**Product**
A cup scribble robot: a toy built round a drinking cup. It moves over paper by itself and leaves coloured scribbles. Our school-supplies brand sells it as a kit in packs of ten, made for us under contract.

**Who needs it, and why**
- Teachers want a first robot lesson that every child takes part in.
- Children of eight and over build it themselves, without tools or solder.

**Goals**
- It draws in at least two colours at once, in washable ink, on paper on a desk.
- Its path varies. No steering is wanted.
- It looks like a character, with a face.
- It neither marks the desk nor dries out between lessons.

**Targets**
- 200,000 robots a year.
- Built size at most 160 mm wide, 160 mm deep and 250 mm high.
- Mass at most 100 g, ready to run.
- 1.5 V supply, 0.75 W while drawing, 3 hours of running.
- Ten kits fit a carton of 320 × 220 × 100 mm inside.

**Must fit**
- AA cells (IEC LR6, up to 14.5 mm across and 50.5 mm long), which schools stock.

**Safety**
- EN 62115 for electric toys. A cell can be reached only with a tool.
- ISO 11540 for any pen cap: at least 8 L/min of air must pass.
- No moving part may hurt a finger.
- A child's wiring mistake or a blocked drive must not cause burns.

**Cost**
- This is a cheap product, and cost matters in every choice.

**Maker**
- A toy contractor with plastics, metal, wood, paper and textile shops, printing, electronics assembly and packing, and the usual suppliers of stock parts.

# The design

**1. What the brief comes down to**

- A robot of 85 g weighs 0.83 N. The drive has to overcome pen friction of a fraction of that.
- 0.75 W at 1.5 V is 0.5 A, so three hours take 1.5 Ah. One AA cell can about give that. A second cell adds 23 g and takes the robot to 108 g, over the limit.
- Children join the pieces, so the joints in their share are tape, self-adhesive pads and backs, and clips.

**2. Moving without steering: shake, don't roll**

- Driven wheels are the obvious alternative. A 30 mm wheel straight on a small motor running free at 5,500 rpm would travel at π × 0.03 m × 91.7 rev/s = 8.6 m/s. It would need a gearbox of about 100:1, and still draw plain lines.
- Instead the pens are the legs, and an unbalanced rotor shakes the body. Each nib unloads in turn and slips, so the path varies by itself.
- Three legs, 120° apart, all touch the paper on any desk; a fourth would rock. That gives three colours.

**3. How much unbalance**

- The weight is a 24 mm foam cube: 13.8 cm³ at 0.12 g/cm³ is 1.7 g. Its centre sits 9.6 mm off the shaft. With its pad it makes 17 g mm.
- At 3,500 rpm (367 rad/s) that pulls with 17 × 10⁻⁶ × 367² = 2.3 N, nearly three times the robot's weight.
- The pull acts about 148 mm above the paper, so it rocks the body with 0.34 N m against a righting moment of about 0.02 N m. The nibs lift on every turn. The centre of mass shakes by only 17 g mm / 85 g = 0.2 mm, so the robot shuffles and doesn't fall.
- A steel weight of the same mass would be a 6 mm cube. It would strike a finger on a sixteenth of the area, so foam wins.

**4. Motor and shaft**

- A bought 130-frame brushed motor gives 0.8 mN m at 3,500 rpm and 2.2 mN m stalled.
- The cube overhangs the front bush, which carries 4.5 N; the rear bearing carries 2.2 N. At a friction of 0.1 on a 1 mm radius that takes 0.1 × 6.7 N × 1 mm = 0.7 mN m. The motor has just enough, and the speed settles where the two meet.
- The 2 mm shaft sees 2.3 N × 24 mm = 55 N mm at the bush, or 70 N/mm². That is low for C45 steel, which yields above 300 N/mm².
- A moulded PP wheel on the shaft gives the cube's pad a flat seat. A bought O-ring runs round its rim and gives fingers a grip.

**5. Where the heavy things go**

- The motor stands upright on the cup's left wall, so the cube turns above the closed end. The cell holder hangs on the other side, 156° round. This leaves the centre of mass about 8 mm off the middle, inside a nib triangle whose sides lie 26 mm from it.
- The holder could lie across the top of the cup. There it would overhang the 51 mm end by about 8 mm at each side, raise the 23 g cell by about 39 mm and lie right beside the spinning cube, so the wall wins.
- The cube's corners sweep a 25 mm radius. The near antenna passes about 5 mm outside it.

**6. Cup and legs**

- The cup is 0.3 mm HIPS, thermoformed, 51 mm across the closed end and 80 mm over the rim. It tapers by 7° and nests at about 4 mm pitch.
- The legs splay by 10°. Each rests on the rim and comes within 0.2 mm of the cup's ribs at its top. Two strips of 18 mm masking tape hold it.
- The nibs stand on a circle of 52 mm radius. The rim touches each barrel 1.5 mm above the cap's mouth, so caps pull off freely.

**7. Pens that survive a classroom**

- Barrel, plug and cap are PP mouldings. Nib and ink reservoir are bought fibre.
- Each cap is a tube open at both ends, with a closed well for the nib on three ribs. About 13 mm² stays open round the well. At the 1.33 kPa of the cap test that passes 0.6 × 13 mm² × 47 m/s, or about 22 L/min.
- The well's lip seals on the barrel's tip, 0.12 mm tight. The mouth clicks over two short beads. The pull is estimated at 25 N, still to be tested with children.

**8. Holder, wiring and mistakes**

- The ABS holder is a case and a lid. The case slides 1.3 mm onto a hook-and-peg joint, and one 2 × 16 screw locks it. Nothing has to flex, and the screw faces outward on the built robot.
- Two lips beside the plus contact keep a reversed cell 0.6 mm away from it.
- The circuit is one loop: cell, resettable fuse, slide switch (3 A), red clip, thermal switch (5 A), motor, blue clip. The clips bear 2 A and the fuse trips at 1.8 A. Swapped clips only reverse the motor.
- A blocked motor draws about 1.1 A, which may not trip the fuse. Its 1.7 W, over 20 cm² at 11 W/m² K in still air, would warm the can by about 77 K. So a bimetal thermal switch of 15 × 7 × 3 mm is glued to the can's flat with a thin coat of silicone, under the sleeve, and opens at 55 °C. The 17 g motor takes up about 10 J/K and warms by less than 0.2 K a second, slowly enough for the switch to follow.
- The leads are 1.2 mm across. The holder's slot grips its two, and a strip of tape takes the pull off the motor's tabs. The two pairs meet behind the cup, clear of the cube.

**9. A face**

- Two 15 mm eyes with loose pupils rattle as it runs. One chenille stem, taped behind the cup, makes both antennae.

**10. A tray for the paper**

- Nothing on the robot keeps it on the paper, so each kit holds a tray of 0.5 mm card, 300 × 213 mm, in which an A4 sheet lies. Its four edges fold up 15 mm and are taped at the corners. It is a loose part of the kit; the model shows the robot alone.
- The body's inertia about the paper is roughly 85 g × (100 mm)² = 0.00085 kg m². At 367 rad/s, 0.34 N m swings it by about 0.003 rad, which lifts a nib 78 mm away by about 0.2 mm. The edge is far higher than that.

**Making, at 200,000 a year**

- Injection moulding: barrels, plugs, caps, wheel, holder and clip boots. Barrels need splits outside and a long drafted core; the wheel needs two slides for its groove.
- Thermoforming: cup and eye domes. Every step on the cup widens toward the rim, so it draws off its tool.
- Stamping: contact plates, one shape for both ends of the cell. The contact spring is coiled wire.
- Die cutting: eye backs, pupils and card trays. Cubes are sawn from foam strip.
- Bought: motor, cell, slide switch, thermal switch, fuse, screw, clips, O-ring, nibs, reservoirs, pads, tape, silicone glue, sleeve and stem.

**Assembly**

1. Factory: fill and close the pens, load and screw the holder, crimp the clips to its leads, glue the thermal switch to the motor, solder the two together and to their leads, slip the sleeve over both and shrink it, press on the wheel with its tyre, seal the eyes.
2. Child: stick the holder to the cup, then tape on the three capped pens.
3. Stick on the motor, tape its leads, and add the cube off centre.
4. Add eyes and antennae and join the clips. Fold up the tray, tape its corners and lay the paper in it. Pull off the caps and switch on.
5. To change the cell, undo the screw, slide the case 1.3 mm down and lift it off.

**Check against the brief**

- Two colours or more: met, three.
- Varied path: to be tested.
- Character with a face: met.
- No marks on the desk: met between lessons, with the caps on. While it draws: to be tested. The nibs lift by about 0.2 mm against the tray's 15 mm edge, but a running robot must also not tip over that edge. The ink is washable.
- No drying out: caps seal each nib; storage life to be tested.
- Size: met, about 142 × 101 × 226 mm with caps on and the antennae bent as drawn, against 160 × 160 × 250 mm.
- Mass: met, about 85 g by estimate, against 100 g.
- 1.5 V: met. 0.75 W: to be tested, as it rests on the estimated running speed.
- 3 hours: to be tested; the cell has little to spare and the motor slows as it drains. In still air 0.75 W would warm the can by about 34 K, to 54 °C in a room at 20 °C and past the thermal switch's 55 °C in one at 25 °C, so the test must also show that the cube's draught keeps the switch closed. If it doesn't, the switch must be one that opens at a higher temperature and still prevents burns.
- Carton: met. Ten nested cups take 130 × 80 × 80 mm and thirty pens 140 × 101 × 42 mm. Ten trays lie on top with their edges folded in, three layers thick at the corners: 300 × 213 × 15 mm. That fills 95 of the 100 mm. The holders, motors with wheels and cubes need about 0.8 of the 4.2 litres left under the trays.
- AA cells: met. The largest, 14.5 × 50.5 mm, lies in a 14.7 mm cradle and leaves the spring 3.0 mm.
- Built without tools or solder: met.
- Cell behind a tool: met. EN 62115 as a whole: to be tested.
- ISO 11540: to be tested, about 22 L/min expected.
- Fingers: soft cube; to be tested.
- Burns: to be tested. The fuse covers a short between the clips. A blocked motor draws about 1.1 A, which may not trip it, so 1.5 V × 1.1 A = 1.7 W heats the motor until the thermal switch opens. Before release a test on a blocked motor must show that it opens before the can gets hot enough to burn.
- 200,000 a year: not shown. The processes suit it, but it takes 600,000 each of barrels, plugs and caps, so mould cavities, cycle times and assembly hours must be worked out.
- Cost: not costed. Parts, moulds and factory work must be priced before release.

The weakest joint is the motor's single foam pad. If it took the whole pull, 2.3 N at 37 mm on a bond of 12 × 18 mm gives about 0.14 N/mm² at its edge, 58 times a second. That stays open: even for strong acrylic foam tape about 0.08 N/mm² is advised under varying loads, and this is a rubber adhesive on a warm motor. The bond must grow, or a strip of tape must run over the motor onto the cup, which still takes no tools. Then it needs a life test, as does the cube's pad, which has only about two fifths of its area on the wheel.

design.py (build123d, millimetres) builds the pieces and their assembly, and ends with product, the parts list, where each made piece names the folder of its shop programs. Its other words: bodies: what moves as one, the first standing still; joins: how the copies of a body hold; joints: a tree, each at 0 in the pose drawn; holds_by: the pair that keeps a setting, or hand, or load; lifted: off the floor for this move; flexible: thin and springy; cables: drawn only; order: each copy with the way it comes from, and how far; show: about six seconds of the product at work; comes_out: pulls right out; yearly: how many are made in a year; spec: the ratings, loads, sizes and flows of such a product; drives: what moves each axis. Part 1 of 2:

FILE: design.py
"""Cup scribble robot: an upturned cup on three markers, shaken by a motor that spins a foam cube off centre."""
from functools import cache
from math import acos, asin, cos, degrees, radians, sin, tan

from build123d import *


ON_BASE = (Align.CENTER, Align.CENTER, Align.MIN)

# Cup, drawn as it stands on its legs: closed end up
CUP_TOP, CUP_END_D, CUP_TAPER = 138, 51, 7
CUP_WALL = 0.3
RIM_D, RIM_Z, RIM_ROLL, RIM_RISE = 80, 45.4, 1.1, 50
RIM_LIP, LIP_DRAFT = 1, 3  # the rim's roll is formed over a bead and stays open below, it isn't curled shut
SKIRT_Z, SKIRT_STEP = 47, 0.5
RECESS_D, RECESS_FLOOR_D, RECESS_DEPTH, END_ROUND = 41, 36, 1.8, 1.2
STACK_BAND, STACK_STEP, LUGS, LUG_SPAN, FIRST_LUG = 4.5, 0.7, 8, 7, 31
RIBS, RIB_PITCH, FIRST_RIB = 10, 4.4, 111.6
RIB_HEIGHT, RIB_SHOULDER, RIB_LAND = 0.32, 0.5, 0.5  # each rib falls back with 1.6 degrees of draft, not with an undercut

# Markers, measured along the leg from the end of the cap
LEG_ANGLES = (210, 330, 90)  # the third leg, behind the cup
LEG_SPLAY = 10
CAP_LENGTH, CAP_MOUTH_D, CAP_END_D, CAP_WALL, CAP_ROUND = 45, 13, 12, 0.9, 0.4
BARREL_D, BARREL_LENGTH = 14, 50
BARREL_BORE, BARREL_WALL, CORE_DRAFT = 11.9, 0.9, 0.6
NECK_D, NECK_BORE, NECK_LENGTH, NOSE_D, NOSE_LENGTH = 10.5, 9, 10, 9.4, 10
TIP_D, TIP_LEAD_IN, TIP_LAND = 7.4, 1, 3.2  # the cap seals on this land
BEAD_D, BEAD_W, BEAD_AT, BEAD_LAND, CLICK_RAMP = 11.3, 2, 3.4, 0.6, 25  # two short beads on the neck
CAP_RING_D, CAP_BORE, CAP_PRELOAD, CAP_SEAT, CAP_PULL = 10.9, 11.4, 0.2, 6, 30  # the cap's mouth springs oval to click over them; with the lip's drag it takes about 25 N
NIB_WELL_AT, NIB_WELL_D, NIB_WELL_T, WAIST_AT = 16.3, 5.2, 0.72, 24  # the nib's airtight well in the cap
LIP_AT, LIP_BEAD, LIP_SEAL = 28, 0.1, 0.12  # the well's lip is this much tight on the barrel's land
AIRWAY_D, AIRWAY_RIBS, AIRWAY_RIB_T = 10.5, 3, 0.7  # 13 mm2 stay open round that well, from end to end of the cap (ISO 11540)
FLANGE_T, CROWN_D, CROWN_H, DIMPLE_D, DIMPLE_DEPTH = 2, 10.8, 4, 4.5, 0.4
SPIGOT_LENGTH, PLUG_WALL, PLUG_LAND, PLUG_GRIP = 6.5, 1.1, 2.4, 0.1  # the land under the flange is pressed in this much tight, and seals the ink
PLUG_BEAD, PLUG_BEAD_AT, STRIP_RAMP = 0.2, 4, 30  # the groove for its bead is ramped both ways, and strips off the barrel's core
NIB_D, NIB_LENGTH, NIB_OUT, NIB_POINT = 5, 24, 7, 5
NIB_SHANK, NIB_SEAT, NIB_GRIP, NIB_BARB, BARB_LEAD_IN = 4.2, 3.5, 0.2, 0.15, 0.8
VENT_W, VENT_R, RESERVOIR_D = 1, 2.85, 8  # air follows the ink through a groove beside the nib
NOTCH_R, NOTCH_DEPTH, NOTCH_L = 4.2, 0.5, 2  # a notch in the reservoir's seat lets that air on into the room round the reservoir

# Masking tape, from an 18 mm roll. Spans are degrees round the cup to each side of a leg
TAPE_W, TAPE_T, TAPE_SAG_R = 18, 0.2, 12
UPPER_TAPE_AT, UPPER_TAPE_SPAN = 86.5, (45, 64)
LOWER_TAPE_AT, LOWER_TAPE_SPAN = 58.8, (46, 46)
TAPE_FLAP, FLAP_GAP = 12.5, 1  # one end runs on up the battery holder's lid, and stands off its case
LEAD_TAPE_FROM, LEAD_TAPE_TO, LEAD_TAPE_Z = 127, 152, 121  # takes the pull off the motor's tabs

# Double-sided foam pads
PAD_W, PAD_T, PAD_CORNER = 20, 2, 1
PAD_SQUEEZE = 0.8  # foam and thin wall give this much under the motor and the holder, for a bond 13 to 14 wide; all is drawn in the foam

# Motor, with the can and 2 mm shaft of the 130 frame: front face at z = 0
MOTOR_ANGLE, MOTOR_Z, MOTOR_PAD_Z = 185, 139.5, 127
MOTOR_D, MOTOR_FLATS, MOTOR_LENGTH, CAN_LENGTH, CAN_WALL = 20, 15, 25, 20.5, 0.5
BOSS_D, BOSS_H, REAR_BOSS_D, REAR_BOSS_H = 6.15, 2, 10, 2.1
SHAFT_D, SHAFT_OUT, SHAFT_PLAY = 2, 11.8, 0.04
CAN_TAB_W, CAN_TAB_L, CAP_GROOVE = 2.4, 1.2, 0.8
BUSH_D, BUSH_L, COLLAR_D, COLLAR_L, END_PLAY = 5, 2.2, 3.4, 1.2, 0.2
MAGNET_BORE, MAGNET_SPAN, MAGNET_L, ARMATURE_Z = 13, 84, 13, -9
KEEPER_D, KEEPER_R = 0.7, 8  # the wire spring between the magnets
CORE_D, CORE_L, CORE_HUB_D, POLES, POLE_W, SHOE_T, SHOE_SPAN = 12.4, 9, 4.4, 3, 1.8, 1, 96
COIL_FROM, COIL_TO, COIL_BUILD = 2.4, 4.4, 1.7
COMMUTATOR_D, COMMUTATOR_Z, COMMUTATOR_L, SEGMENT_T = 4, -23, 5, 0.3
BRUSH_T, BRUSH_W, BRUSH_Z, TAB_OUT, SOLDER_D = 0.2, 1.6, -21.8, 2.6, 1.8
SLEEVE_T, SLEEVE_FROM = 0.25, -0.8
SLEEVE_BULGE = ((-1.6, 0.2, 5), (-4.2, 3.02, 7.2), (-CAN_LENGTH, 3.04, 7.3))  # z, height and width of the room for the thermal switch
THERMAL_L, THERMAL_W, THERMAL_T, THERMAL_CORNER, THERMAL_Z = 15, 7, 3, 1, -19.5  # it opens when a blocked motor heats the can
THERMAL_PITCH, THERMAL_GRIP = 3, 2  # its two leads

# Wheel, tyre and cube: the tyre's middle plane is z = 0
WHEEL_Z, WHEEL_TURN = 10.4, 45
TYRE_D, TYRE_CORD, TYRE_STRETCH = 30, 2.5, 0.5  # the tyre is an O-ring, drawn as sold, before it is stretched to this size
WHEEL_D, WHEEL_RIM_W, WHEEL_RIM_BORE, WEB_T, WEB_SINK = 26.4, 3.4, 22, 1.3, 0.2
HUB_D, HUB_DROP, RING_D, RING_BORE, RING_H = 4.6, 3.3, 5.6, 3.2, 1.1
HUB_BORE, HUB_RIBS, HUB_RIB_D, HUB_GRIP = 2.1, 3, 0.8, 0.2  # crush ribs grip the motor's 2 mm shaft
HOLE_D, HOLE_BOSS_D, HOLE_RADII, SPOKE_W, SPOKE_DROP = 1.5, 3.7, (4.8, 9.6), 1.1, 2.5
CUBE, CUBE_CORNER, CUBE_OFFSET, CUBE_ASIDE, CUBE_TURN = 24, 0.6, 9.5, 1, -71

# Battery holder for one AA cell: the lid's outer face is z = 0, x runs down the cup's wall
HOLDER_ANGLE, HOLDER_Z, HOLDER_PAD_Z = 29, 111.4, 112.5
HOLDER_L, HOLDER_W, HOLDER_T, LID_T, HOLDER_WALL = 68, 19, 17, 5.5, 1.1
HOLDER_BLEND, HOLDER_EDGE, DRAFT, PLAY = 2, 0.6, 1, 0.15
TONGUE_W, TONGUE_H, PEG_W, PEG_H = 5.5, 3.2, 2.2, 1.4
LEAD_SLOT_W, LEAD_SLOT_L, LEAD_Y, RED_LEAD_Z, BLACK_LEAD_Z = 1.8, 4.2, -6.8, 9.3, 10.7
LEAD_PINCH = 0.2  # the slot's inner half grips both leads
WELL_X, WELL_Y, WELL_D, WELL_DEPTH = -24.3, -2.5, 3.5, 1.5
SCREW_D, SCREW_L, SCREW_HEAD_D, SCREW_PITCH = 2, 16, 3.8, 0.9  # it goes in from the case's side, where a driver reaches it on the robot
SCREW_HOLE, PILOT_D, POST_D, LID_BOSS_Z = 2.2, 1.6, 4, 6.5
HOOK_Y, HOOK_W, HOOK_T, HOOK_H, TOE_AT, TOE_L = 7.15, 2, 1.6, 3.2, 1.3, 0.9  # two stiff hooks on the lid's lower end
LID_SLIDE, LID_LEAD_IN = 1.3, 1.1  # the case is laid on this much low and slid up: hooks and peg engage, and the screw locks them
PEG_RIB_W, PEG_RIB_T = 3, 0.9
CELL_D, CELL_L, CELL_NUB_D, CELL_NUB_H = 14.3, 50.3, 5.1, 1.2  # IEC LR6
CRADLE_X, CRADLE_D, CRADLE_W, CRADLE_T = (-12, 20), 14.7, 4.6, 0.9  # two pairs of ribs in the lid centre the cell
PLUS_X, PLATE_W, PLATE_H, PLATE_T, SOLDER_HOLE, SOLDER_IN = -22.1, 10, 10.2, 0.4, 1.5, 1.4
PIP_D, PIP_H, PLATE_BARB, PLATE_BARB_AT = 2.4, 0.4, 0.25, 3.2
GUIDE_T, GUIDE_H, GUIDE_LIP = 1, 7, 1.4  # the guide's lips keep a reversed cell off the plus plate
SPRING_D, SPRING_WIRE, SPRING_COILS, SPRING_FREE = 5.6, 0.5, 2.5, 6.7
SWITCH_X, SWITCH_Y, SWITCH_BODY, SWITCH_PITCH, SWITCH_PIN = -29.2, -1, (5, 10, 5.5), 2.54, (0.5, 0.7, 3)
KNOB_W, KNOB_H, SWITCH_TRAVEL, SWITCH_PLAY, SWITCH_STOP_H = 3, 3.2, 2, 0.25, 3
BACKING_X, BACKING_W = (-1, 2), 1.7  # two ribs of the lid stand under the switch's ends, this far off its middle, and take the finger's push
FUSE_D, FUSE_T, FUSE_WIRE, FUSE_PITCH, FUSE_Y, FUSE_Z = 7, 2.4, 0.5, 5.1, 6.8, 11.3  # radial PTC

# Leads and crocodile clips
LEAD_D = 1.2
BOOT_ROWS = ((0, 3.2, 3.2), (5, 5.2, 5.4), (11, 5.6, 8.4), (18, 5.5, 7), (27, 5.3, 5.4))  # z, width, height
BOOT_WALL = 0.8
CLIP_FROM, CLIP_TIP, CLIP_W, CLIP_T, CLIP_PIVOT = 4, 30, 2.6, 0.3, 15
RED_CLIP = ((14, 30.5, 152.5), (-8, 30.5, 138.5))  # tail, and a point toward the jaws
BLUE_CLIP = ((15, 37.5, 157.5), (0.5, 38, 134.5))
RED_ARCH = ((31, 15.5, 151.5), (25.5, 21, 154.5), (19.5, 28, 154.5))
BLACK_ARCH = ((33.5, 15, 153), (28.5, 21.5, 159), (21.5, 32, 161))
RED_RUN = (((-16, 28, 122), (-0.6, 0.8, 0.2)), ((-18, 32, 127.5), (0, 0.1, 1)))  # behind the cup
BLACK_RUN = (((-14.5, 28.5, 120), (0, 1, -0.1)), (-9, 37, 122))  # behind the cup

# Eyes
EYE_D, EYE_Z, EYE_SPREAD, EYE_BACK_T = 15, 127, 29, 0.3
DOME_D, DOME_H, DOME_T, PUPIL_D, PUPIL_T, PUPIL_DROP = 13.2, 3.4, 0.3, 9, 0.3, 1.7

# Antennae: one chenille stem, bent by hand to a U behind the cup
STEM_D, PILE_PITCH, PILE_DEPTH = 5.6, 2, 0.25
STEM_BEND_Z, STEM_TAPE_ANGLE = 122, 93
STEM_BEND = ((120, 5), (111, 0.4), (102, 0), (93, 0), (84, 0), (75, 0.8), (69, 5))  # angle round the cup and rise
LEFT_ANTENNA = ((-75, 29, 218.5), (-64.5, 29, 215), (-54.5, 29, 212), (-45, 29, 209), (-37.5, 29, 204.5), (-31, 29, 198),
                (-24.5, 29, 188.5), (-20, 28.5, 178.5), (-17.5, 28, 168), (-16.5, 27, 157), (-16.5, 26, 146), (-16, 25.5, 135))
RIGHT_ANTENNA = ((11, 27.5, 133), (12.5, 26.5, 142), (14, 24.5, 152.5), (16.5, 23, 162.5), (19.5, 21, 174), (21.5, 19.5, 185), (23.5, 18.5, 194.5),
                 (26.5, 18, 201.5), (31.5, 18, 206), (40.5, 18, 211.5), (50, 18, 217), (57.5, 18, 221), (64.5, 18, 224))

# Sizes that follow
ROLL_CENTRE = Vector(RIM_D / 2 - RIM_ROLL - 0.05, RIM_Z)
PAD_OFF = PAD_T - PAD_SQUEEZE
THERMAL_Y = (COMMUTATOR_D + BRUSH_T + THERMAL_PITCH) / 2  # one lead runs straight down to a tab of the motor
WEB_TOP = WHEEL_RIM_W / 2 - WEB_SINK
FLOOR_Z = HOLDER_T - HOLDER_WALL
END_X = HOLDER_L / 2 - HOLDER_WALL
MINUS_X = END_X - 0.3
CELL_END_X = PLUS_X + PLATE_T + PIP_H + CELL_L
SPRING_FITTED = MINUS_X - PLATE_T - CELL_END_X
BARREL_END = CAP_LENGTH + BARREL_LENGTH
TIP_AT = CAP_LENGTH - NECK_LENGTH - NOSE_LENGTH
LAND_END = TIP_AT + TIP_LEAD_IN + TIP_LAND
RESERVOIR_AT = CAP_LENGTH - NECK_LENGTH
RESERVOIR_LENGTH = BARREL_END + FLANGE_T + CROWN_H - DIMPLE_DEPTH - PLUG_WALL - RESERVOIR_AT
FOOT_Z = (CAP_END_D / 2 - CAP_ROUND) * sin(radians(LEG_SPLAY)) + CAP_ROUND * (1 - cos(radians(LEG_SPLAY)))


def slope(angle):
    return tan(radians(angle))


def polar(r, angle):
    return Vector(r * cos(radians(angle)), r * sin(radians(angle)))


def cup_r(z):
    """Radius of the cup's plain wall at a height."""
    return CUP_END_D / 2 + (CUP_TOP - z) * slope(CUP_TAPER)


def leg_r(z):
    """Distance of a leg's axis from the cup's: the barrel leans on the rolled rim."""
    return ROLL_CENTRE.X + (RIM_ROLL + BARREL_D / 2) / cos(radians(LEG_SPLAY)) + (RIM_Z - z) * slope(LEG_SPLAY)


def on_wall(angle, z, off=0):
    """A place on the cup's wall: z points out of it, x down along it."""
    return Rot(0, 0, angle) * Pos(cup_r(z), 0, z) * Rot(0, 90 - CUP_TAPER, 0) * Pos(0, 0, off)


def on_leg(angle, along=0):
    return Rot(0, 0, angle) * Pos(leg_r(FOOT_Z), 0, FOOT_Z) * Rot(0, -LEG_SPLAY, 0) * Pos(0, 0, along)


# ---------------------------------------------------------------- cup

def cup_line():
    """The outside of the cup, from the middle of its base to the edge of its rim."""
    band_z = CUP_TOP - STACK_BAND
    band_r = cup_r(band_z) - STACK_STEP
    skirt_r = cup_r(SKIRT_Z) + SKIRT_STEP
    roll = ROLL_CENTRE + polar(RIM_ROLL, 90 + RIM_RISE)
    valley = roll - polar(1, RIM_RISE)
    corners = [(0, CUP_TOP - RECESS_DEPTH), (RECESS_FLOOR_D / 2, CUP_TOP - RECESS_DEPTH), (RECESS_D / 2, CUP_TOP),
               (band_r - 0.1, CUP_TOP), (band_r, band_z + 0.4), (cup_r(band_z - 0.4), band_z - 0.4)]
    radii = [3, 2, END_ROUND, 0.5, 0.7]
    for k in range(RIBS):
        root = FIRST_RIB - k * RIB_PITCH
        crest, end = root - RIB_SHOULDER, root - RIB_SHOULDER - RIB_LAND
        corners += [(cup_r(root), root), (cup_r(crest) + RIB_HEIGHT, crest), (cup_r(end) + RIB_HEIGHT, end)]
        radii += [0.5, 0.8, 3]
    last = FIRST_RIB - RIBS * RIB_PITCH
    corners += [(cup_r(last), last), (cup_r(SKIRT_Z), SKIRT_Z), (skirt_r, SKIRT_Z - 0.6), valley, roll]
    radii += [3, 0.5, 0.6, 0.3]
    with BuildLine() as line:
        FilletPolyline(*corners, radius=radii)
        bead = JernArc(roll, polar(1, RIM_RISE), RIM_ROLL, LIP_DRAFT - 90 - RIM_RISE)
        PolarLine(bead @ 1, RIM_LIP, LIP_DRAFT - 90)
    return line.wire()


def cup_lugs(inset):
    """The plain wall, carried up through the stacking band: the lugs' outsides, or with an inset the hollows in them."""
    low, crown = CUP_TOP - STACK_BAND - 0.4, CUP_TOP - END_ROUND
    span, back = LUG_SPAN - 2 * degrees(inset / cup_r(CUP_TOP)), cup_r(CUP_TOP - STACK_BAND) - STACK_STEP - 0.2 - 2 * inset
    with BuildPart() as lug:
        with BuildSketch(Plane.XZ.rotated((0, 0, FIRST_LUG - span / 2))):
            Polygon((back, low - inset), (cup_r(low) - inset - 0.1, low - inset), (cup_r(crown) - inset, crown - inset), (back, crown + 0.5 - inset), align=None)
        revolve(axis=Axis.Z, revolution_arc=span)
    return [place * lug.part for place in PolarLocations(0, LUGS)]


@cache
def make_cup():
    with BuildPart() as cup:
        with BuildSketch(Plane.XZ):
            add(Face(cup_line().offset_2d(CUP_WALL, side=Side.RIGHT)))
        revolve(axis=Axis.Z)
        add(cup_lugs(0))
        add(cup_lugs(CUP_WALL), mode=Mode.SUBTRACT)
    return cup.part


# ---------------------------------------------------------------- markers

def plug_seat(grip=0):
    """(r, distance under the barrel's mouth) up the tapered seat: the groove for the plug's bead, then the sealing land. With a grip, the same up the plug."""
    ramp, land = PLUG_BEAD / slope(STRIP_RAMP), PLUG_BEAD + grip / 2
    steps = [(0, SPIGOT_LENGTH - 1), (PLUG_BEAD, PLUG_BEAD_AT + 0.4), (PLUG_BEAD, PLUG_BEAD_AT), (0, PLUG_BEAD_AT - ramp), (0, PLUG_LAND + 2 * ramp), (land, PLUG_LAND), (land, 0)]
    return [(BARREL_BORE / 2 - down * slope(CORE_DRAFT) + out, down) for out, down in steps]


def nib_lead_in():
    """(r, z) from the barrel's tip up to the edge of the barb that bites the nib."""
    return [(NIB_SHANK / 2 + 0.05, TIP_AT), ((NIB_SHANK - NIB_GRIP) / 2 - NIB_BARB, TIP_AT + BARB_LEAD_IN)]


def barrel_bore():
    """(r, z) up the inside of the barrel, from the nib's barb to the mouth."""
    seat, neck, nose = (NIB_SHANK - NIB_GRIP) / 2, NECK_BORE / 2, NOSE_D / 2 - BARREL_WALL
    shoulder = CAP_LENGTH + 1.8
    return [(seat, TIP_AT + BARB_LEAD_IN), (seat, TIP_AT + NIB_SEAT), (VENT_R + 0.2, TIP_AT + NIB_SEAT + 1), (nose - 0.3, RESERVOIR_AT),
            (neck - 0.4, RESERVOIR_AT), (neck - 0.2, RESERVOIR_AT + 1.5), (neck - 0.05, shoulder - 1),
            (BARREL_BORE / 2 - (BARREL_END - shoulder) * slope(CORE_DRAFT), shoulder), *[(r, BARREL_END - down) for r, down in plug_seat()]]


def vent():
    """The groove beside the nib and, in line with it, the notch through the reservoir's seat."""
    with BuildPart() as groove:
        for z, r, length in ((TIP_AT, VENT_R, NIB_SEAT + 1), (RESERVOIR_AT - NOTCH_DEPTH, NOTCH_R, NOTCH_L)):
            with BuildSketch(Plane.XY.offset(z)):
                Rectangle(r, VENT_W, align=(Align.MIN, Align.CENTER))
            extrude(amount=length, taper=-DRAFT)
    return groove.part


def on_ramp(d):
    """(r, z) where the ramp behind the neck's beads has that diameter."""
    return d / 2, CAP_LENGTH - BEAD_AT + (BEAD_D - d) / 2 / slope(CLICK_RAMP)


def on_land(z):
    """(r, z) on the land round the barrel's tip."""
    return TIP_D / 2 + (z - TIP_AT - TIP_LEAD_IN) * slope(DRAFT), z


def neck_beads():
    crest = CAP_LENGTH - BEAD_AT - BEAD_LAND
    with BuildPart() as beads:
        with BuildSketch(Plane.XZ):
            Polygon((NECK_D / 2 - 0.2, crest - 2.6), (BEAD_D / 2, crest), on_ramp(BEAD_D), on_ramp(NECK_D - 0.4), align=None)
        revolve(axis=Axis.Z)
        Box(BEAD_W, BARREL_D, BARREL_END, align=ON_BASE, mode=Mode.INTERSECT)
    return beads.part


@cache
def make_barrel():
    neck = NECK_D / 2
    with BuildPart() as barrel:
        with BuildSketch(Plane.XZ):
            Polygon(*barrel_bore()[::-1], *nib_lead_in()[::-1], (TIP_D / 2 - 0.2, TIP_AT), on_land(TIP_AT + TIP_LEAD_IN), on_land(LAND_END),
                    (NOSE_D / 2, RESERVOIR_AT - 1.5), (neck - 0.25, RESERVOIR_AT - 0.9), (neck, RESERVOIR_AT + 1),
                    (neck, CAP_LENGTH), (CAP_MOUTH_D / 2 - 0.1, CAP_LENGTH), (BARREL_D / 2, CAP_LENGTH + 0.8), (BARREL_D / 2, BARREL_END), align=None)
        revolve(axis=Axis.Z)
        add(neck_beads())
        add(vent(), mode=Mode.SUBTRACT)
    return barrel.part


def cap_bore():
    """(r, z) down the cap's bore, from its mouth over the ring to the waist of the nib's well."""
    ring = CAP_RING_D / 2
    ramp = [(d / 2, on_ramp(d + CAP_PRELOAD)[1]) for d in (CAP_RING_D, CAP_BORE)]
    waist = (CAP_END_D + (CAP_MOUTH_D - CAP_END_D) * WAIST_AT / CAP_LENGTH) / 2 - CAP_WALL
    return [(ring + 0.3, CAP_LENGTH), (ring, CAP_LENGTH - 1.2), *ramp, (CAP_BORE / 2 - 0.02, CAP_LENGTH - CAP_SEAT), (waist, WAIST_AT)]


def airway():
    """(r, z) down the bore of the cap's open end."""
    return [(AIRWAY_D / 2 - WAIST_AT * slope(CORE_DRAFT), WAIST_AT), (AIRWAY_D / 2, 0)]


def nib_well():
    """(r, z) round the well, from the axis under its floor over the lip and back to the axis inside."""
    crest = LIP_AT - 0.1
    lip = on_land(crest)[0] - LIP_SEAL / 2
    bore, floor = lip + LIP_BEAD, NIB_WELL_D / 2
    return [(0, NIB_WELL_AT), (floor, NIB_WELL_AT), (bore + NIB_WELL_T + 0.02, WAIST_AT), (bore + NIB_WELL_T - 0.02, LIP_AT), (lip + 0.05, LIP_AT), (lip, crest),
            (bore, crest - 0.3), (bore - 0.04, WAIST_AT), (floor - NIB_WELL_T + 0.1, NIB_WELL_AT + CAP_WALL), (0, NIB_WELL_AT + CAP_WALL)]


@cache
def make_cap():
    """A tube that is open at both ends, so that a child can breathe through it; the nib's well hangs in it on three ribs."""
    well, inner = nib_well(), airway()[0][0] + CAP_WALL / 2
    with BuildPart() as cap:
        with BuildSketch(Plane.XZ) as section:
            Polygon((CAP_END_D / 2, 0), (CAP_MOUTH_D / 2, CAP_LENGTH), *cap_bore(), *airway(), align=None)
            fillet(section.vertices().group_by(Axis.Y)[0].sort_by(Axis.X)[-1], CAP_ROUND)
            Polygon(*well, align=None)
        revolve(axis=Axis.Z)
        with BuildPart():
            with BuildSketch(Plane.XY.offset(WAIST_AT)):
                with PolarLocations(0, AIRWAY_RIBS):
                    Rectangle(inner, AIRWAY_RIB_T + 0.1, align=(Align.MIN, Align.CENTER))
            extrude(amount=NIB_WELL_AT + CAP_WALL - WAIST_AT, taper=CORE_DRAFT)
            with Locations((0, 0, NIB_WELL_AT)):
                Cone(well[1][0] - NIB_WELL_T / 2, well[2][0] - NIB_WELL_T / 2, WAIST_AT - NIB_WELL_AT, align=ON_BASE, mode=Mode.SUBTRACT)
    return cap.part


@cache
def make_plug():
    """The flange's underside is z = 0."""
    top, spigot, crown = FLANGE_T + CROWN_H, BARREL_BORE / 2, CROWN_D / 2
    roof, lean = top - DIMPLE_DEPTH - PLUG_WALL, CROWN_H * slope(2)
    with BuildPart() as plug:
        with BuildSketch(Plane.XZ):
            with BuildLine():
                FilletPolyline((0, top - DIMPLE_DEPTH), (DIMPLE_D / 2 - 0.6, top - DIMPLE_DEPTH), (DIMPLE_D / 2, top), (crown - lean, top), (crown, FLANGE_T),
                               (BARREL_D / 2 - 0.05, FLANGE_T), (BARREL_D / 2, 0), radius=[0, 0, 0.7, 0.2, 0.4])
                Polyline((BARREL_D / 2, 0), *[(r, -down) for r, down in plug_seat(PLUG_GRIP)[::-1]],
                         (spigot - 0.3, -SPIGOT_LENGTH), (spigot - PLUG_WALL, -SPIGOT_LENGTH), (spigot - PLUG_WALL - 0.1, 0),
                         (crown - PLUG_WALL, 1), (crown - PLUG_WALL - lean, roof), (0, roof), (0, top - DIMPLE_DEPTH))
            make_face()
        revolve(axis=Axis.Z)
    return plug.part


@cache
def make_nib():
    """Bullet nib of bonded fibre, whose shoulder bears on the barrel's tip; the point is z = 0."""
    with BuildPart() as nib:
        with BuildSketch(Plane.XZ):
            with BuildLine():
                TangentArc((0, 0), (0.7, 0.4), tangent=(1, 0))
                RadiusArc((0.7, 0.4), (NIB_D / 2, NIB_POINT), -12)
                Polyline((NIB_D / 2, NIB_POINT), (NIB_D / 2, NIB_OUT), (NIB_SHANK / 2, NIB_OUT), (NIB_SHANK / 2, NIB_LENGTH - 3), (1, NIB_LENGTH), (0, NIB_LENGTH), (0, 0))
            make_face()
        revolve(axis=Axis.Z)
    return nib.part


@cache
def make_reservoir():
    with BuildPart() as reservoir:
        Cylinder(RESERVOIR_D / 2, RESERVOIR_LENGTH, align=ON_BASE)
        with Locations((0, 0, TIP_AT - NIB_OUT - RESERVOIR_AT)):
            add(make_nib(), mode=Mode.SUBTRACT)  # where the nib parts the fibres
    return reservoir.part


# ---------------------------------------------------------------- tape and pads

def tape_line(z, span, lift, off, flap):
    """Points round one face of a leg's tape at a height: along the cup, over the barrel, and along the cup again."""
    wall, barrel, axis = cup_r(z) + lift, BARREL_D / 2 / cos(radians(LEG_SPLAY)), Vector(leg_r(z), 0)
    far, near = wall + TAPE_SAG_R, barrel + TAPE_SAG_R
    leave = degrees(acos((far ** 2 + axis.X ** 2 - near ** 2) / (2 * far * axis.X)))
    sides = []
    for way, end in zip((-1, 1), span):
        centre, foot = polar(far, way * leave), polar(wall + off, way * leave)
        tail = []
        if flap and way > 0:  # this end turns up along the side of the battery holder's lid
            holder, side = (HOLDER_ANGLE - LEG_ANGLES[1]) % 360, HOLDER_W / 2 + off
            seam = PAD_OFF + LID_T
            end = holder - degrees(asin((side - seam * slope(DRAFT)) / (wall + off)))
            tail = [polar(cup_r(z) + out, holder) + polar(side + gap, holder - 90) for out, gap in ((seam, 0), (flap, FLAP_GAP))]
        touch = centre + (axis - centre).normalized() * (TAPE_SAG_R - off)
        sag = centre + ((foot + touch) / 2 - centre).normalized() * (TAPE_SAG_R - off)
        sides.append([touch, sag, foot, polar(wall + off, way * (leave + end) / 2), polar(wall + off, way * end), *tail])
    return [*sides[0][::-1], axis + Vector(barrel + off, 0), *sides[1]]


def leg_tape(at, span, lift=0, flap=0):
    """A strip on the leg that points along x, in the cup's coordinates; its edges are square to the leg."""
    middle = on_leg(0, at)
    with BuildPart() as tape:
        for z in (middle.position.Z - TAPE_W, middle.position.Z + TAPE_W * 0.7):
            faces = [tape_line(z, span, lift, off, flap) for off in (0, TAPE_T)]
            with BuildSketch(Plane.XY.offset(z)):
                with BuildLine():
                    for points in faces:
                        for k in range(0, 10, 2):
                            ThreePointArc(*points[k:k + 3])
                        if flap:
                            Polyline(*points[-3:])
                    Line(faces[0][0], faces[1][0])
                    Line(faces[0][-1], faces[1][-1])
                make_face()
        loft(ruled=True)
        with Locations(middle):
            Box(2 * RIM_D, 2 * RIM_D, TAPE_W, mode=Mode.INTERSECT)
    return tape.part


@cache
def make_upper_tape():
    return leg_tape(UPPER_TAPE_AT, UPPER_TAPE_SPAN, RIB_HEIGHT)


@cache
def make_flap_tape():
    return leg_tape(UPPER_TAPE_AT, UPPER_TAPE_SPAN, RIB_HEIGHT, TAPE_FLAP)


@cache
def make_lower_tape():
    return leg_tape(LOWER_TAPE_AT, LOWER_TAPE_SPAN)


def wall_tape(z, span, d, count):
    """A strip that holds strands of a diameter side by side on the cup; the wall is y = 0 in its section."""
    wall = Plane(origin=(cup_r(z), 0, z), x_dir=(slope(CUP_TAPER), 0, -1), z_dir=(0, -1, 0))
    with BuildPart() as tape:
        with BuildSketch(wall):
            Rectangle(TAPE_W, TAPE_T, align=(Align.CENTER, Align.MIN))
            for off, mode in ((TAPE_T, Mode.ADD), (0, Mode.SUBTRACT)):
                with Locations((0, d / 2)), GridLocations(d, 0, count, 1):
                    Circle(d / 2 + off, mode=mode)
                Rectangle(count * d + 2 * off, d / 2 + (count - 1) * (d / 4 + off), align=(Align.CENTER, Align.MIN), mode=mode)
            Rectangle(TAPE_W, 1, align=(Align.CENTER, Align.MAX), mode=Mode.SUBTRACT)
        revolve(axis=Axis.Z, revolution_arc=span)
    return tape.part


@cache
def make_stem_tape():
    return wall_tape(STEM_BEND_Z, degrees(TAPE_W / cup_r(STEM_BEND_Z)), STEM_D, 1)


@cache
def make_lead_tape():
    return wall_tape(LEAD_TAPE_Z, LEAD_TAPE_TO - LEAD_TAPE_FROM, LEAD_D, 2)


@cache
def make_pad():
    with BuildPart() as pad:
        with BuildSketch():
            RectangleRounded(PAD_W, PAD_W, PAD_CORNER)
        extrude(amount=PAD_T)
    return pad.part


def wall_pad(z):
    """The same pad as it lies on the cup at a height, in the cup's coordinates: bedded on the wall and its ribs, and pressed flat along its middle."""
    bend, line = cup_r(z) + PAD_T / 2, cup_line()
    with BuildPart() as pad:
        with BuildSketch(Plane.XZ):
            with Locations((cup_r(z), z)):
                Rectangle(PAD_T, PAD_W + 2, rotation=CUP_TAPER, align=(Align.MIN, Align.CENTER))
            with BuildLine():
                add(line)
                Polyline(line @ 1, (0, (line @ 1).Y), line @ 0)
            make_face(mode=Mode.SUBTRACT)
        revolve(axis=Axis.Z)
        with BuildSketch(Plane(on_wall(0, z, PAD_OFF))):
            RectangleRounded(PAD_W, 2 * bend * sin(PAD_W / 2 / bend), PAD_CORNER)
        extrude(amount=-2 * PAD_T, mode=Mode.INTERSECT)
    return pad.part


@cache
def make_motor_pad():
    return wall_pad(MOTOR_PAD_Z)


@cache
def make_holder_pad():
    return wall_pad(HOLDER_PAD_Z)


# ---------------------------------------------------------------- motor

def can_outline(grow=0):
    with BuildSketch() as outline:
        Circle(MOTOR_D / 2 + grow)
        Rectangle(MOTOR_FLATS + 2 * grow, 2 * MOTOR_D, mode=Mode.INTERSECT)
        fillet(outline.vertices(), max(1.5 + grow, 0.5))
    return outline.sketch


def sector(r0, r1, span):
    """Part of a ring, about the x axis."""
    with BuildSketch() as part:
        Circle(r1)
        Circle(r0, mode=Mode.SUBTRACT)
        Polygon((0, 0), polar(3 * r1, -span / 2), polar(3 * r1, span / 2), align=None, mode=Mode.INTERSECT)
    return part.sketch


@cache
def make_can():
    with BuildPart() as can:
        extrude(can_outline(), amount=-CAN_LENGTH)
        fillet(can.edges().group_by(Axis.Z)[-1], 0.9)
        Cylinder(BOSS_D / 2, BOSS_H, align=ON_BASE)
        fillet(can.edges().group_by(Axis.Z)[-1], 0.4)
        extrude(Pos(0, 0, -CAN_WALL) * can_outline(-CAN_WALL), amount=-CAN_LENGTH, mode=Mode.SUBTRACT)
        with Locations((0, 0, -CAN_WALL)):
            Cylinder(BUSH_D / 2, BUSH_L, align=ON_BASE, mode=Mode.SUBTRACT)
        Cylinder(SHAFT_D / 2 + 0.6, 2 * BOSS_H, mode=Mode.SUBTRACT)
        with BuildSketch(Plane.XY.offset(-CAN_LENGTH)):  # two tabs, bent into the end cap's grooves
            Circle(MOTOR_D / 2 - 0.2)
            Circle(MOTOR_D / 2 - CAP_GROOVE, mode=Mode.SUBTRACT)
            Rectangle(CAN_TAB_W, MOTOR_D, mode=Mode.INTERSECT)
        extrude(amount=-CAN_TAB_L)
    return can.part


@cache
def make_end_cap():
    with BuildPart() as cap:
        extrude(Pos(0, 0, -CAN_LENGTH) * can_outline(), amount=CAN_LENGTH - MOTOR_LENGTH)
        fillet(cap.edges().group_by(Axis.Z)[0], 1)
        with BuildSketch(Plane.XY.offset(-CAN_LENGTH)):
            Circle(MOTOR_D / 2 + 1)
            Circle(MOTOR_D / 2 - CAP_GROOVE, mode=Mode.SUBTRACT)
            Rectangle(CAN_TAB_W + 0.2, 2 * MOTOR_D, mode=Mode.INTERSECT)
        extrude(amount=-MOTOR_LENGTH, mode=Mode.SUBTRACT)
        extrude(Pos(0, 0, -CAN_LENGTH) * can_outline(-CAN_WALL), amount=1.5)
        with Locations((0, 0, -MOTOR_LENGTH - REAR_BOSS_H)):
            Cylinder(REAR_BOSS_D / 2, REAR_BOSS_H, align=ON_BASE)
        fillet(cap.edges().group_by(Axis.Z)[0], 0.5)
        extrude(Pos(0, 0, COMMUTATOR_Z - 0.2) * can_outline(-1.8), amount=MOTOR_LENGTH, mode=Mode.SUBTRACT)
        with Locations((0, 0, -MOTOR_LENGTH - REAR_BOSS_H + 0.6)):  # rear bearing
            Cylinder((SHAFT_D + SHAFT_PLAY) / 2, MOTOR_LENGTH, align=ON_BASE, mode=Mode.SUBTRACT)
        with Locations(*[(MOTOR_FLATS / 2, way * (COMMUTATOR_D + BRUSH_T) / 2, BRUSH_Z) for way in (1, -1)]):
            Box(MOTOR_FLATS / 2, BRUSH_T, BRUSH_W, mode=Mode.SUBTRACT)
    return cap.part


@cache
def make_bush():
    with BuildPart() as bush:
        Cylinder(BUSH_D / 2, BUSH_L, align=ON_BASE)
        Cylinder((SHAFT_D + SHAFT_PLAY) / 2, BUSH_L, align=ON_BASE, mode=Mode.SUBTRACT)
    return bush.part


@cache
def make_magnet():
    with BuildPart() as magnet:
        extrude(sector(MAGNET_BORE / 2, MOTOR_D / 2 - CAN_WALL, MAGNET_SPAN), amount=MAGNET_L / 2, both=True)
    return magnet.part


@cache
def make_keeper():
    """A hairpin of spring wire that wedges the two magnets apart."""
    edge = 90 - MAGNET_SPAN / 2
    leg = polar(KEEPER_R, edge) + polar(KEEPER_D / 2, edge - 90)
    with BuildPart() as keeper:
        with BuildLine(Plane.YZ.offset(leg.X)):
            FilletPolyline(*[(way * leg.Y, z * (MAGNET_L + KEEPER_D) / 2) for way, z in ((-1, -0.8), (-1, 1), (1, 1), (1, -0.8))], radius=2)
        with BuildSketch(Plane.XY.offset(-0.8 * (MAGNET_L + KEEPER_D) / 2)):
            with Locations((leg.X, -leg.Y)):
                Circle(KEEPER_D / 2)
        sweep()
    return keeper.part


@cache
def make_brush():
    """A leaf on the commutator whose outer end is the tab, with its bead of solder."""
    end = MOTOR_FLATS / 2 + TAB_OUT
    with BuildPart() as brush:
        with BuildSketch(Plane.XZ):
            with Locations(((end - 2) / 2, 0)):
                RectangleRounded(end + 2, BRUSH_W, 0.5)
        extrude(amount=BRUSH_T / 2, both=True)
        with Locations((end - 1.2, 0, 0)):
            Sphere(SOLDER_D / 2)
    return brush.part


@cache
def make_shaft():
    """With the collar that sets the end play under the front bush."""
    low = -MOTOR_LENGTH - REAR_BOSS_H + 0.6
    with BuildPart() as shaft:
        with Locations((0, 0, low)):
            Cylinder(SHAFT_D / 2, SHAFT_OUT - low, align=ON_BASE)
        chamfer(shaft.edges().filter_by(GeomType.CIRCLE), 0.3)
        with Locations((0, 0, -CAN_WALL - END_PLAY - COLLAR_L)):
            Cylinder(COLLAR_D / 2, COLLAR_L, align=ON_BASE)
    return shaft.part


@cache
def make_core():
    with BuildPart() as core:
        with BuildSketch():
            Circle(CORE_HUB_D / 2)
            with PolarLocations(0, POLES):
                Rectangle(CORE_D / 2 - SHOE_T / 2, POLE_W, align=(Align.MIN, Align.CENTER))
                add(sector(CORE_D / 2 - SHOE_T, CORE_D / 2, SHOE_SPAN))
            Circle(SHAFT_D / 2, mode=Mode.SUBTRACT)
        extrude(amount=CORE_L / 2, both=True)
    return core.part


@cache
def make_coil():
    with BuildPart() as coil:
        with BuildSketch(Plane.YZ.offset(COIL_FROM)):
            RectangleRounded(POLE_W + 2 * COIL_BUILD, CORE_L + 2 * COIL_BUILD, COIL_BUILD)
            Rectangle(POLE_W, CORE_L, mode=Mode.SUBTRACT)
        extrude(amount=COIL_TO - COIL_FROM)
    return coil.part


@cache
def make_commutator():
    """Three segments with their risers, on a hub."""
    with BuildPart() as commutator:
        Cylinder(COMMUTATOR_D / 2 - SEGMENT_T, COMMUTATOR_L + 1, align=ON_BASE)
        for r, low, high in ((COMMUTATOR_D / 2, 0, COMMUTATOR_L), (COMMUTATOR_D - 0.5, COMMUTATOR_L - SEGMENT_T, COMMUTATOR_L)):
            with BuildSketch(Plane.XY.offset(low)):
                with PolarLocations(0, POLES, 60):
                    add(sector(SHAFT_D / 2, r, 112 if low == 0 else 24))
            extrude(amount=high - low)
        Cylinder(SHAFT_D / 2, COMMUTATOR_L + 1, align=ON_BASE, mode=Mode.SUBTRACT)
    return commutator.part


@cache
def make_thermal_switch():
    """Its back, x = 0, lies on the can's flat; both leads leave at its lower end, z = 0."""
    with BuildPart() as switch:
        with BuildSketch():
            with Locations((THERMAL_T / 2, 0)):
                RectangleRounded(THERMAL_T, THERMAL_W, THERMAL_CORNER)
        extrude(amount=THERMAL_L)
        with Locations(*[(THERMAL_T / 2, way * THERMAL_PITCH / 2, 0) for way in (1, -1)]):
            Cylinder(LEAD_D / 2, THERMAL_GRIP, align=ON_BASE, mode=Mode.SUBTRACT)
    return switch.part


@cache
def make_sleeve():
    """Shrunk on the can, over the thermal switch."""
    with BuildPart() as sleeve:
        for grow, mode in ((SLEEVE_T, Mode.ADD), (0, Mode.SUBTRACT)):
            extrude(Pos(0, 0, SLEEVE_FROM) * can_outline(grow), amount=-CAN_LENGTH - SLEEVE_FROM, mode=mode)
            for z, high, wide in SLEEVE_BULGE:
                with BuildSketch(Plane.XY.offset(z if grow or z == -CAN_LENGTH else z - SLEEVE_T)):
                    with Locations((MOTOR_FLATS / 2 - 1.5, THERMAL_Y)):
                        RectangleRounded(2 * (high + 1.5 + grow), wide + 2 * grow, 0.9 + grow)
            loft(ruled=True, mode=mode)
    return sleeve.part


# ---------------------------------------------------------------- wheel and weight

def hole_places():
    return [polar(r, k * 90) for r in HOLE_RADII for k in range(4)]


@cache
def make_wheel():
    under, rim, lean = WEB_TOP - WEB_T, WHEEL_RIM_W / 2, 0.05
    with BuildPart() as wheel:
        with BuildSketch(Plane.XZ):
            Polygon((0, -HUB_DROP), (HUB_D / 2 - lean, -HUB_DROP), (HUB_D / 2 + lean, under), (WHEEL_RIM_BORE / 2, under), (WHEEL_RIM_BORE / 2 + lean, -rim),
                    (WHEEL_D / 2, -rim), (WHEEL_D / 2, rim), (WHEEL_RIM_BORE / 2 + WEB_SINK, rim), (WHEEL_RIM_BORE / 2, WEB_TOP), (RING_D / 2, WEB_TOP),
                    (RING_D / 2 - lean, WEB_TOP + RING_H), (RING_BORE / 2 + lean, WEB_TOP + RING_H), (RING_BORE / 2, WEB_TOP), (0, WEB_TOP), align=None)
            with Locations(((TYRE_D - TYRE_CORD) / 2, 0)):
                Circle(TYRE_CORD / 2, mode=Mode.SUBTRACT)
        revolve(axis=Axis.Z)
        for turn in (0, 90):
            with BuildSketch(Plane.XY.offset(under)):
                Rectangle(2 * HOLE_RADII[-1], SPOKE_W, rotation=turn)
            extrude(amount=-under - SPOKE_DROP, taper=DRAFT)
        with Locations(Pos(0, 0, -HUB_DROP)), Locations(*hole_places()):
            Cone(HOLE_BOSS_D / 2 - lean, HOLE_BOSS_D / 2 + lean, HUB_DROP + under, align=ON_BASE)
        with Locations(*hole_places()):
            Cone(HOLE_D / 2 + lean, HOLE_D / 2 - lean, 2 * HUB_DROP, mode=Mode.SUBTRACT)
        with BuildSketch():
            Circle(HUB_BORE / 2)
            with PolarLocations((SHAFT_D - HUB_GRIP + HUB_RIB_D) / 2, HUB_RIBS):
                Circle(HUB_RIB_D / 2, mode=Mode.SUBTRACT)
        extrude(amount=HUB_DROP, both=True, mode=Mode.SUBTRACT)
        with Locations((0, 0, -HUB_DROP)):
            Cone(SHAFT_D / 2 + 0.3, (SHAFT_D - HUB_GRIP) / 2 - 0.05, 0.5, align=ON_BASE, mode=Mode.SUBTRACT)
    return wheel.part


@cache
def make_tyre():
    with BuildPart() as tyre:
        Torus((TYRE_D - TYRE_STRETCH - TYRE_CORD) / 2, TYRE_CORD / 2)
    return tyre.part


@cache
def make_cube():
    with BuildPart() as cube:
        with BuildSketch():
            RectangleRounded(CUBE, CUBE, CUBE_CORNER)
        extrude(amount=CUBE)
    return cube.part


# ---------------------------------------------------------------- battery holder

def holder_half(way, inset=0):
    """The case (way 1) or the lid (way -1) as a solid that tapers from the seam; with an inset, the room inside it."""
    depth = (HOLDER_T - LID_T if way > 0 else LID_T) - inset
    with BuildPart() as half:
        with BuildSketch(Plane.XY.offset(LID_T)):
            Rectangle(HOLDER_L - 2 * inset, HOLDER_W - 2 * inset)
        extrude(amount=way * depth, taper=DRAFT)
        fillet(half.edges().group_by(Axis.Z)[-1 if way > 0 else 0].filter_by(Axis.X), HOLDER_BLEND - inset)
        fillet([edge for edge in half.edges() if abs(edge.center().X) > HOLDER_L / 4 and abs(edge.center().Z - LID_T) > 1], 0.3 if inset else HOLDER_EDGE)
    return half.part


def plate_places():
    """Where each contact plate's back lies, and the way that it faces."""
    return ((PLUS_X, 1), (MINUS_X, -1))


def through_top(z, width, height, lean=90, inner=-END_X):
    """An opening's room in the holder's top wall, from outside to a depth; it narrows from z toward the case's floor."""
    with BuildPart() as room:
        with BuildSketch(Plane.YZ.offset(inner)):
            with Locations((0, z)):
                Trapezoid(width, height, lean, align=(Align.CENTER, Align.MIN))
        extrude(amount=-HOLDER_WALL - 1)
    return room.part


def tongue_notch():
    return through_top(LID_T, TONGUE_W + 2 * PLAY, TONGUE_H + PLAY, 87, inner=0.1 - END_X)


def tongue_window():
    return through_top(LID_T - PLAY, PEG_W + 2 * PLAY, PEG_H + 2 * PLAY, inner=0.1 - END_X)


def lead_slot():
    with BuildPart() as slot:
        for inner, width in ((-END_X - HOLDER_WALL / 2, LEAD_SLOT_W), (0.3 - END_X, LEAD_D - LEAD_PINCH)):
            with BuildSketch(Plane.YZ.offset(inner)):
                with Locations((LEAD_Y, (RED_LEAD_Z + BLACK_LEAD_Z) / 2)):
                    SlotOverall(LEAD_SLOT_L - LEAD_SLOT_W + width, width, rotation=90)
            extrude(amount=-HOLDER_WALL - 1)
    return slot.part


def hook_windows():
    with BuildPart() as windows:
        with Locations(*[(END_X - 0.5, way * HOOK_Y, LID_T + TOE_AT) for way in (1, -1)]):
            Box(HOLDER_WALL + 2, HOOK_W + 2 * PLAY, HOOK_H - TOE_AT + PLAY, align=(Align.MIN, Align.CENTER, Align.MIN))
    return windows.part


def screw_hole():
    """Through the case's post, and countersunk for the head."""
    sink = (SCREW_HEAD_D - SCREW_HOLE) / 2 + 0.2
    with BuildPart() as hole:
        with BuildSketch(Plane.XZ):
            Polygon((0, LID_BOSS_Z), (SCREW_HOLE / 2 + 0.1, LID_BOSS_Z), (SCREW_HOLE / 2, HOLDER_T - sink), (SCREW_HOLE / 2 + sink, HOLDER_T), (0, HOLDER_T), align=None)
        revolve(axis=Axis.Z)
    return hole.part


@cache
def make_case():
    slot = PLATE_W + PLAY
    with BuildPart() as case:
        add(holder_half(1))
        add(holder_half(1, HOLDER_WALL), mode=Mode.SUBTRACT)
        with BuildSketch(Plane.XY.offset(FLOOR_Z)):
            for x, way in plate_places():  # a slotted guide for each contact plate
                with Locations((x + way * PLATE_T / 2, 0)):
                    Rectangle(PLATE_T + 2 * GUIDE_T, slot + 2 * GUIDE_T)
                    Rectangle(PLATE_T, slot, mode=Mode.SUBTRACT)
                with Locations((x + way * (PLATE_T + GUIDE_T), 0)):
                    Rectangle(2 * GUIDE_T + 0.2, PLATE_W - 2 * GUIDE_LIP, mode=Mode.SUBTRACT)
        extrude(amount=-GUIDE_H, taper=CORE_DRAFT)
        with BuildSketch(Plane.XY.offset(FLOOR_Z)):
            with Locations((0.1 - END_X + PEG_RIB_T, 0)):  # the rib that carries the peg
                Rectangle(PEG_RIB_T + 0.6, PEG_RIB_W, align=(Align.MAX, Align.CENTER))
        extrude(amount=LID_T - FLOOR_Z, taper=CORE_DRAFT)
        with BuildSketch(Plane.XY.offset(FLOOR_Z)):  # the switch lies between that rib, the post and two stops
            with Locations(*[(-END_X - 0.2, SWITCH_Y + way * (SWITCH_BODY[1] / 2 + SWITCH_PLAY + GUIDE_T / 2)) for way in (1, -1)]):
                Rectangle(SWITCH_X + END_X + 1, GUIDE_T, align=(Align.MIN, Align.CENTER))
        extrude(amount=-SWITCH_STOP_H, taper=CORE_DRAFT)
        with Locations((WELL_X, WELL_Y, LID_BOSS_Z)):
            Cone(POST_D / 2, POST_D / 2 + 0.1, FLOOR_Z - LID_BOSS_Z, align=ON_BASE)
        with Locations((WELL_X, WELL_Y)):
            add(screw_hole(), mode=Mode.SUBTRACT)
        with Locations((SWITCH_X, SWITCH_Y, HOLDER_T)):
            Box(KNOB_W + 2 * (SWITCH_PLAY + PLAY), KNOB_W + SWITCH_TRAVEL + 2 * (SWITCH_PLAY + PLAY), 2 * HOLDER_WALL, mode=Mode.SUBTRACT)
        add([tongue_notch(), lead_slot(), hook_windows()], mode=Mode.SUBTRACT)
        with BuildSketch(Plane.YZ.offset(0.3 - END_X)):  # the peg in the tongue's window
            with Locations((0, LID_T + PEG_H / 2)):
                Rectangle(PEG_W, PEG_H)
        extrude(amount=-HOLDER_WALL - 0.25)
        chamfer(case.faces(Select.LAST).sort_by(Axis.X)[0].edges(), 0.2)
    return case.part


def lid_guide(outer):
    """(y, z) up the outer side of a rib on the lid: in its wall as far as the seam, then just inside the case's wall, then sloped to lead the case on."""
    wall, top = HOLDER_W / 2 - HOLDER_WALL + 0.1, LID_T + HOOK_H
    return [(wall, HOLDER_WALL), (wall, LID_T), (outer, LID_T), (outer - 0.02, top - 1.5), (outer - LID_LEAD_IN, top)]


def lid_hook(way):
    """Its toe slides into a window of the case."""
    face, tip, catch, top = END_X - 0.1, END_X + TOE_L, LID_T + TOE_AT + 0.1, LID_T + HOOK_H
    inner = HOOK_Y - HOOK_W / 2
    with BuildPart() as hook:
        with BuildSketch(Plane.XZ):
            Polygon((face - HOOK_T - 0.1, HOLDER_WALL), (END_X + 0.2, HOLDER_WALL), (END_X + 0.2, LID_T), (face, LID_T), (face, catch), (tip - 0.4, catch),
                    (tip, catch + 0.2), (tip, catch + 0.9), (face, top), (face - HOOK_T, top), align=None)
        extrude(amount=HOLDER_W, both=True)
        with BuildSketch(Plane.YZ):
            with BuildLine():
                Polyline(*[(way * y, z) for y, z in ((inner - 0.1, HOLDER_WALL), *lid_guide(inner + HOOK_W), (inner, top))], close=True)
            make_face()
        extrude(amount=HOLDER_L, mode=Mode.INTERSECT)
    return hook.part


def lid_backing(way, x):
    """A rib under one end of the switch, whose shoulder guides the case."""
    top, end = FLOOR_Z - SWITCH_BODY[2] - PLAY, way * SWITCH_Y + SWITCH_BODY[1] / 2
    outline = [(end - BACKING_W - 0.1, HOLDER_WALL), *lid_guide(HOLDER_W / 2 - HOLDER_WALL - PLAY), (end, LID_T + HOOK_H), (end - 0.05, top),
               (end - GUIDE_T, top), (end - BACKING_W, LID_T + HOOK_H - 1.5)]
    with BuildPart() as rib:
        with BuildSketch(Plane.XY.offset(HOLDER_WALL)):
            with Locations((SWITCH_X + x, 0)):
                Rectangle(GUIDE_T + 0.1, HOLDER_W)
        extrude(amount=top, taper=CORE_DRAFT)
        with BuildSketch(Plane.YZ):
            with BuildLine():
                Polyline(*[(way * y, z) for y, z in outline], close=True)
            make_face()
        extrude(amount=-HOLDER_L, mode=Mode.INTERSECT)
    return rib.part

@cache
def make_lid():
    with BuildPart() as lid:
        add(holder_half(-1))
        add(holder_half(-1, HOLDER_WALL), mode=Mode.SUBTRACT)
        with BuildPart():
            add(through_top(LID_T, TONGUE_W, TONGUE_H, 87))
            add(holder_half(1), mode=Mode.INTERSECT)
        add(tongue_window(), mode=Mode.SUBTRACT)
        with BuildPart():  # the cell's cradle
            with BuildSketch(Plane.XY.offset(HOLDER_WALL)):
                with Locations(*[(x, way * ((HOLDER_W - CRADLE_W) / 2 - HOLDER_WALL + 0.1)) for x in CRADLE_X for way in (1, -1)]):
                    Rectangle(CRADLE_T, CRADLE_W)
            extrude(amount=LID_T - HOLDER_WALL - 0.2, taper=CORE_DRAFT)
            with Locations((0, 0, HOLDER_T / 2)):
                Cylinder(CRADLE_D / 2, HOLDER_L, rotation=(0, 90, 0), mode=Mode.SUBTRACT)
        for way, x in zip((1, -1), BACKING_X):
            add([lid_hook(way), lid_backing(way, x)])
        with Locations((WELL_X, WELL_Y, HOLDER_WALL)):  # the screw's boss, cored from outside by the well
            Cone(WELL_D / 2 + 0.9, POST_D / 2, LID_BOSS_Z - HOLDER_WALL, align=ON_BASE)
        with Locations((WELL_X, WELL_Y, 0)):
            Cone(WELL_D / 2 + 0.05, WELL_D / 2, WELL_DEPTH, align=ON_BASE, mode=Mode.SUBTRACT)
            Cylinder(PILOT_D / 2, LID_BOSS_Z, align=ON_BASE, mode=Mode.SUBTRACT)
        with Locations((WELL_X, WELL_Y, LID_BOSS_Z - 0.4)):
            Cone(PILOT_D / 2, SCREW_HOLE / 2, 0.4, align=ON_BASE, mode=Mode.SUBTRACT)
    return lid.part


@cache
def make_screw():
    """Countersunk, with a cross recess; the head's top is z = 0."""
    shank, head = SCREW_D / 2, SCREW_HEAD_D / 2
    with BuildPart() as screw:
        with BuildSketch(Plane.XZ):
            Polygon((0, 0), (0, -SCREW_L), (0.4, -SCREW_L), (shank, 1 - SCREW_L), (shank, shank - head - 0.2), (head, -0.2), (head, 0), align=None)
        revolve(axis=Axis.Z)
        for plane in (Plane.XZ, Plane.YZ):
            with BuildSketch(plane):
                Polygon((-shank, 0), (-0.4, -1), (0.4, -1), (shank, 0), align=None)
            extrude(amount=0.25, both=True, mode=Mode.SUBTRACT)
    return screw.part


def plate_outline():
    """(x, y, corner radius) round a contact plate and its two barbs; y = 0 stands on the case's floor."""
    half = PLATE_W / 2
    edge = [(half, 0, 0.8), (half, PLATE_BARB_AT - 1.6, 1), (half + PLATE_BARB, PLATE_BARB_AT - 0.4, 0.5), (half + PLATE_BARB, PLATE_BARB_AT, 0.1),
            (half, PLATE_BARB_AT + 0.05, 0.1), (half, PLATE_H, 0.8)]
    return [*edge, *[(-x, y, r) for x, y, r in edge[::-1]]]


SOLDER_AT = (PLATE_W / 2 - SOLDER_IN, PLATE_H - SOLDER_IN)
PIP_AT = (0, FLOOR_Z - HOLDER_T / 2)


@cache
def make_plate():
    """Its pip meets the cell's nub, or centres the spring."""
    with BuildPart() as plate:
        with BuildSketch():
            with BuildLine():
                FilletPolyline(*[p[:2] for p in plate_outline()], radius=[p[2] for p in plate_outline()], close=True)
            make_face()
            with Locations(SOLDER_AT):
                Circle(SOLDER_HOLE / 2, mode=Mode.SUBTRACT)
        extrude(amount=PLATE_T)
        for z, mode in ((-PIP_H, Mode.ADD), (PLATE_T - PIP_H, Mode.SUBTRACT)):
            with Locations((*PIP_AT, z)):
                Cone(PIP_D / 2, PIP_D / 2 + PIP_H, PIP_H, align=ON_BASE, mode=mode)
    return plate.part


@cache
def make_spring():
    with BuildPart() as spring:
        Cylinder(SPRING_D / 2, SPRING_FITTED, align=ON_BASE)
        Cylinder(SPRING_D / 2 - SPRING_WIRE, SPRING_FITTED, align=ON_BASE, mode=Mode.SUBTRACT)
    return spring.part


@cache
def make_cell():
    with BuildPart() as cell:
        Cylinder(CELL_D / 2, CELL_L - CELL_NUB_H, align=ON_BASE)
        chamfer(cell.edges().filter_by(GeomType.CIRCLE), 0.45)
        Cylinder(CELL_NUB_D / 2, CELL_L, align=ON_BASE)
    return cell.part


@cache
def make_fuse():
    """In the holder's coordinates: one leg lies along the switch's middle pin, the other along the plus plate's free corner."""
    pin_x, pin_y, pin_z = SWITCH_X, SWITCH_Y + (SWITCH_PIN[1] + FUSE_WIRE) / 2, FLOOR_Z - SWITCH_BODY[2] - SWITCH_PIN[2]
    plate_x, plate_z = PLUS_X - FUSE_WIRE / 2, FLOOR_Z - SOLDER_AT[1]
    legs = [[(pin_x, FUSE_Y, FUSE_Z), (pin_x, FUSE_Y, pin_z - 1), (pin_x, pin_y, pin_z - 1), (pin_x, pin_y, pin_z + 2.4)],
            [(pin_x + FUSE_PITCH, FUSE_Y, FUSE_Z), (pin_x + FUSE_PITCH, FUSE_Y, plate_z), (plate_x, PLATE_W / 2 + 0.6, plate_z), (plate_x, SOLDER_AT[0] - 1, plate_z)]]
    with BuildPart() as fuse:
        with Locations((pin_x + FUSE_PITCH / 2, FUSE_Y, FUSE_Z)):
            Cylinder(FUSE_D / 2, FUSE_T, rotation=(90, 0, 0))
        fillet(fuse.edges().filter_by(GeomType.CIRCLE), 0.6)
        for leg in legs:
            with BuildLine():
                FilletPolyline(*leg, radius=0.8)
            with BuildSketch(Plane.XY.offset(FUSE_Z)):
                with Locations(leg[0][:2]):
                    Circle(FUSE_WIRE / 2)
            sweep()
    return fuse.part


@cache
def make_switch():
    """Slide switch, whose middle pin is the common one; its top, z = 0, lies on the case's floor."""
    with BuildPart() as switch:
        Box(*SWITCH_BODY, align=(Align.CENTER, Align.CENTER, Align.MAX))
        Box(KNOB_W + 0.1, KNOB_W + SWITCH_TRAVEL, 3, mode=Mode.SUBTRACT)
        with Locations((0, 0, -SWITCH_BODY[2] - SWITCH_PIN[2])), GridLocations(0, SWITCH_PITCH, 1, 3):
            Box(*SWITCH_PIN, align=ON_BASE)
    return switch.part


@cache
def make_knob():
    with BuildPart() as knob:
        with Locations((0, 0, -1.45)):
            Box(KNOB_W, KNOB_W, KNOB_H + 1.45, align=ON_BASE)
    return knob.part


# ---------------------------------------------------------------- clips

def boot_body(inset=0):
    with BuildPart() as body:
        for z, wide, high in BOOT_ROWS:
            with BuildSketch(Plane.XY.offset(z)):
                Ellipse(high / 2 - inset, wide / 2 - inset)
        loft()
    return body.part


@cache
def make_boot():
    with BuildPart() as boot:
        add(boot_body())
        add(boot_body(BOOT_WALL), mode=Mode.SUBTRACT)
    return boot.part
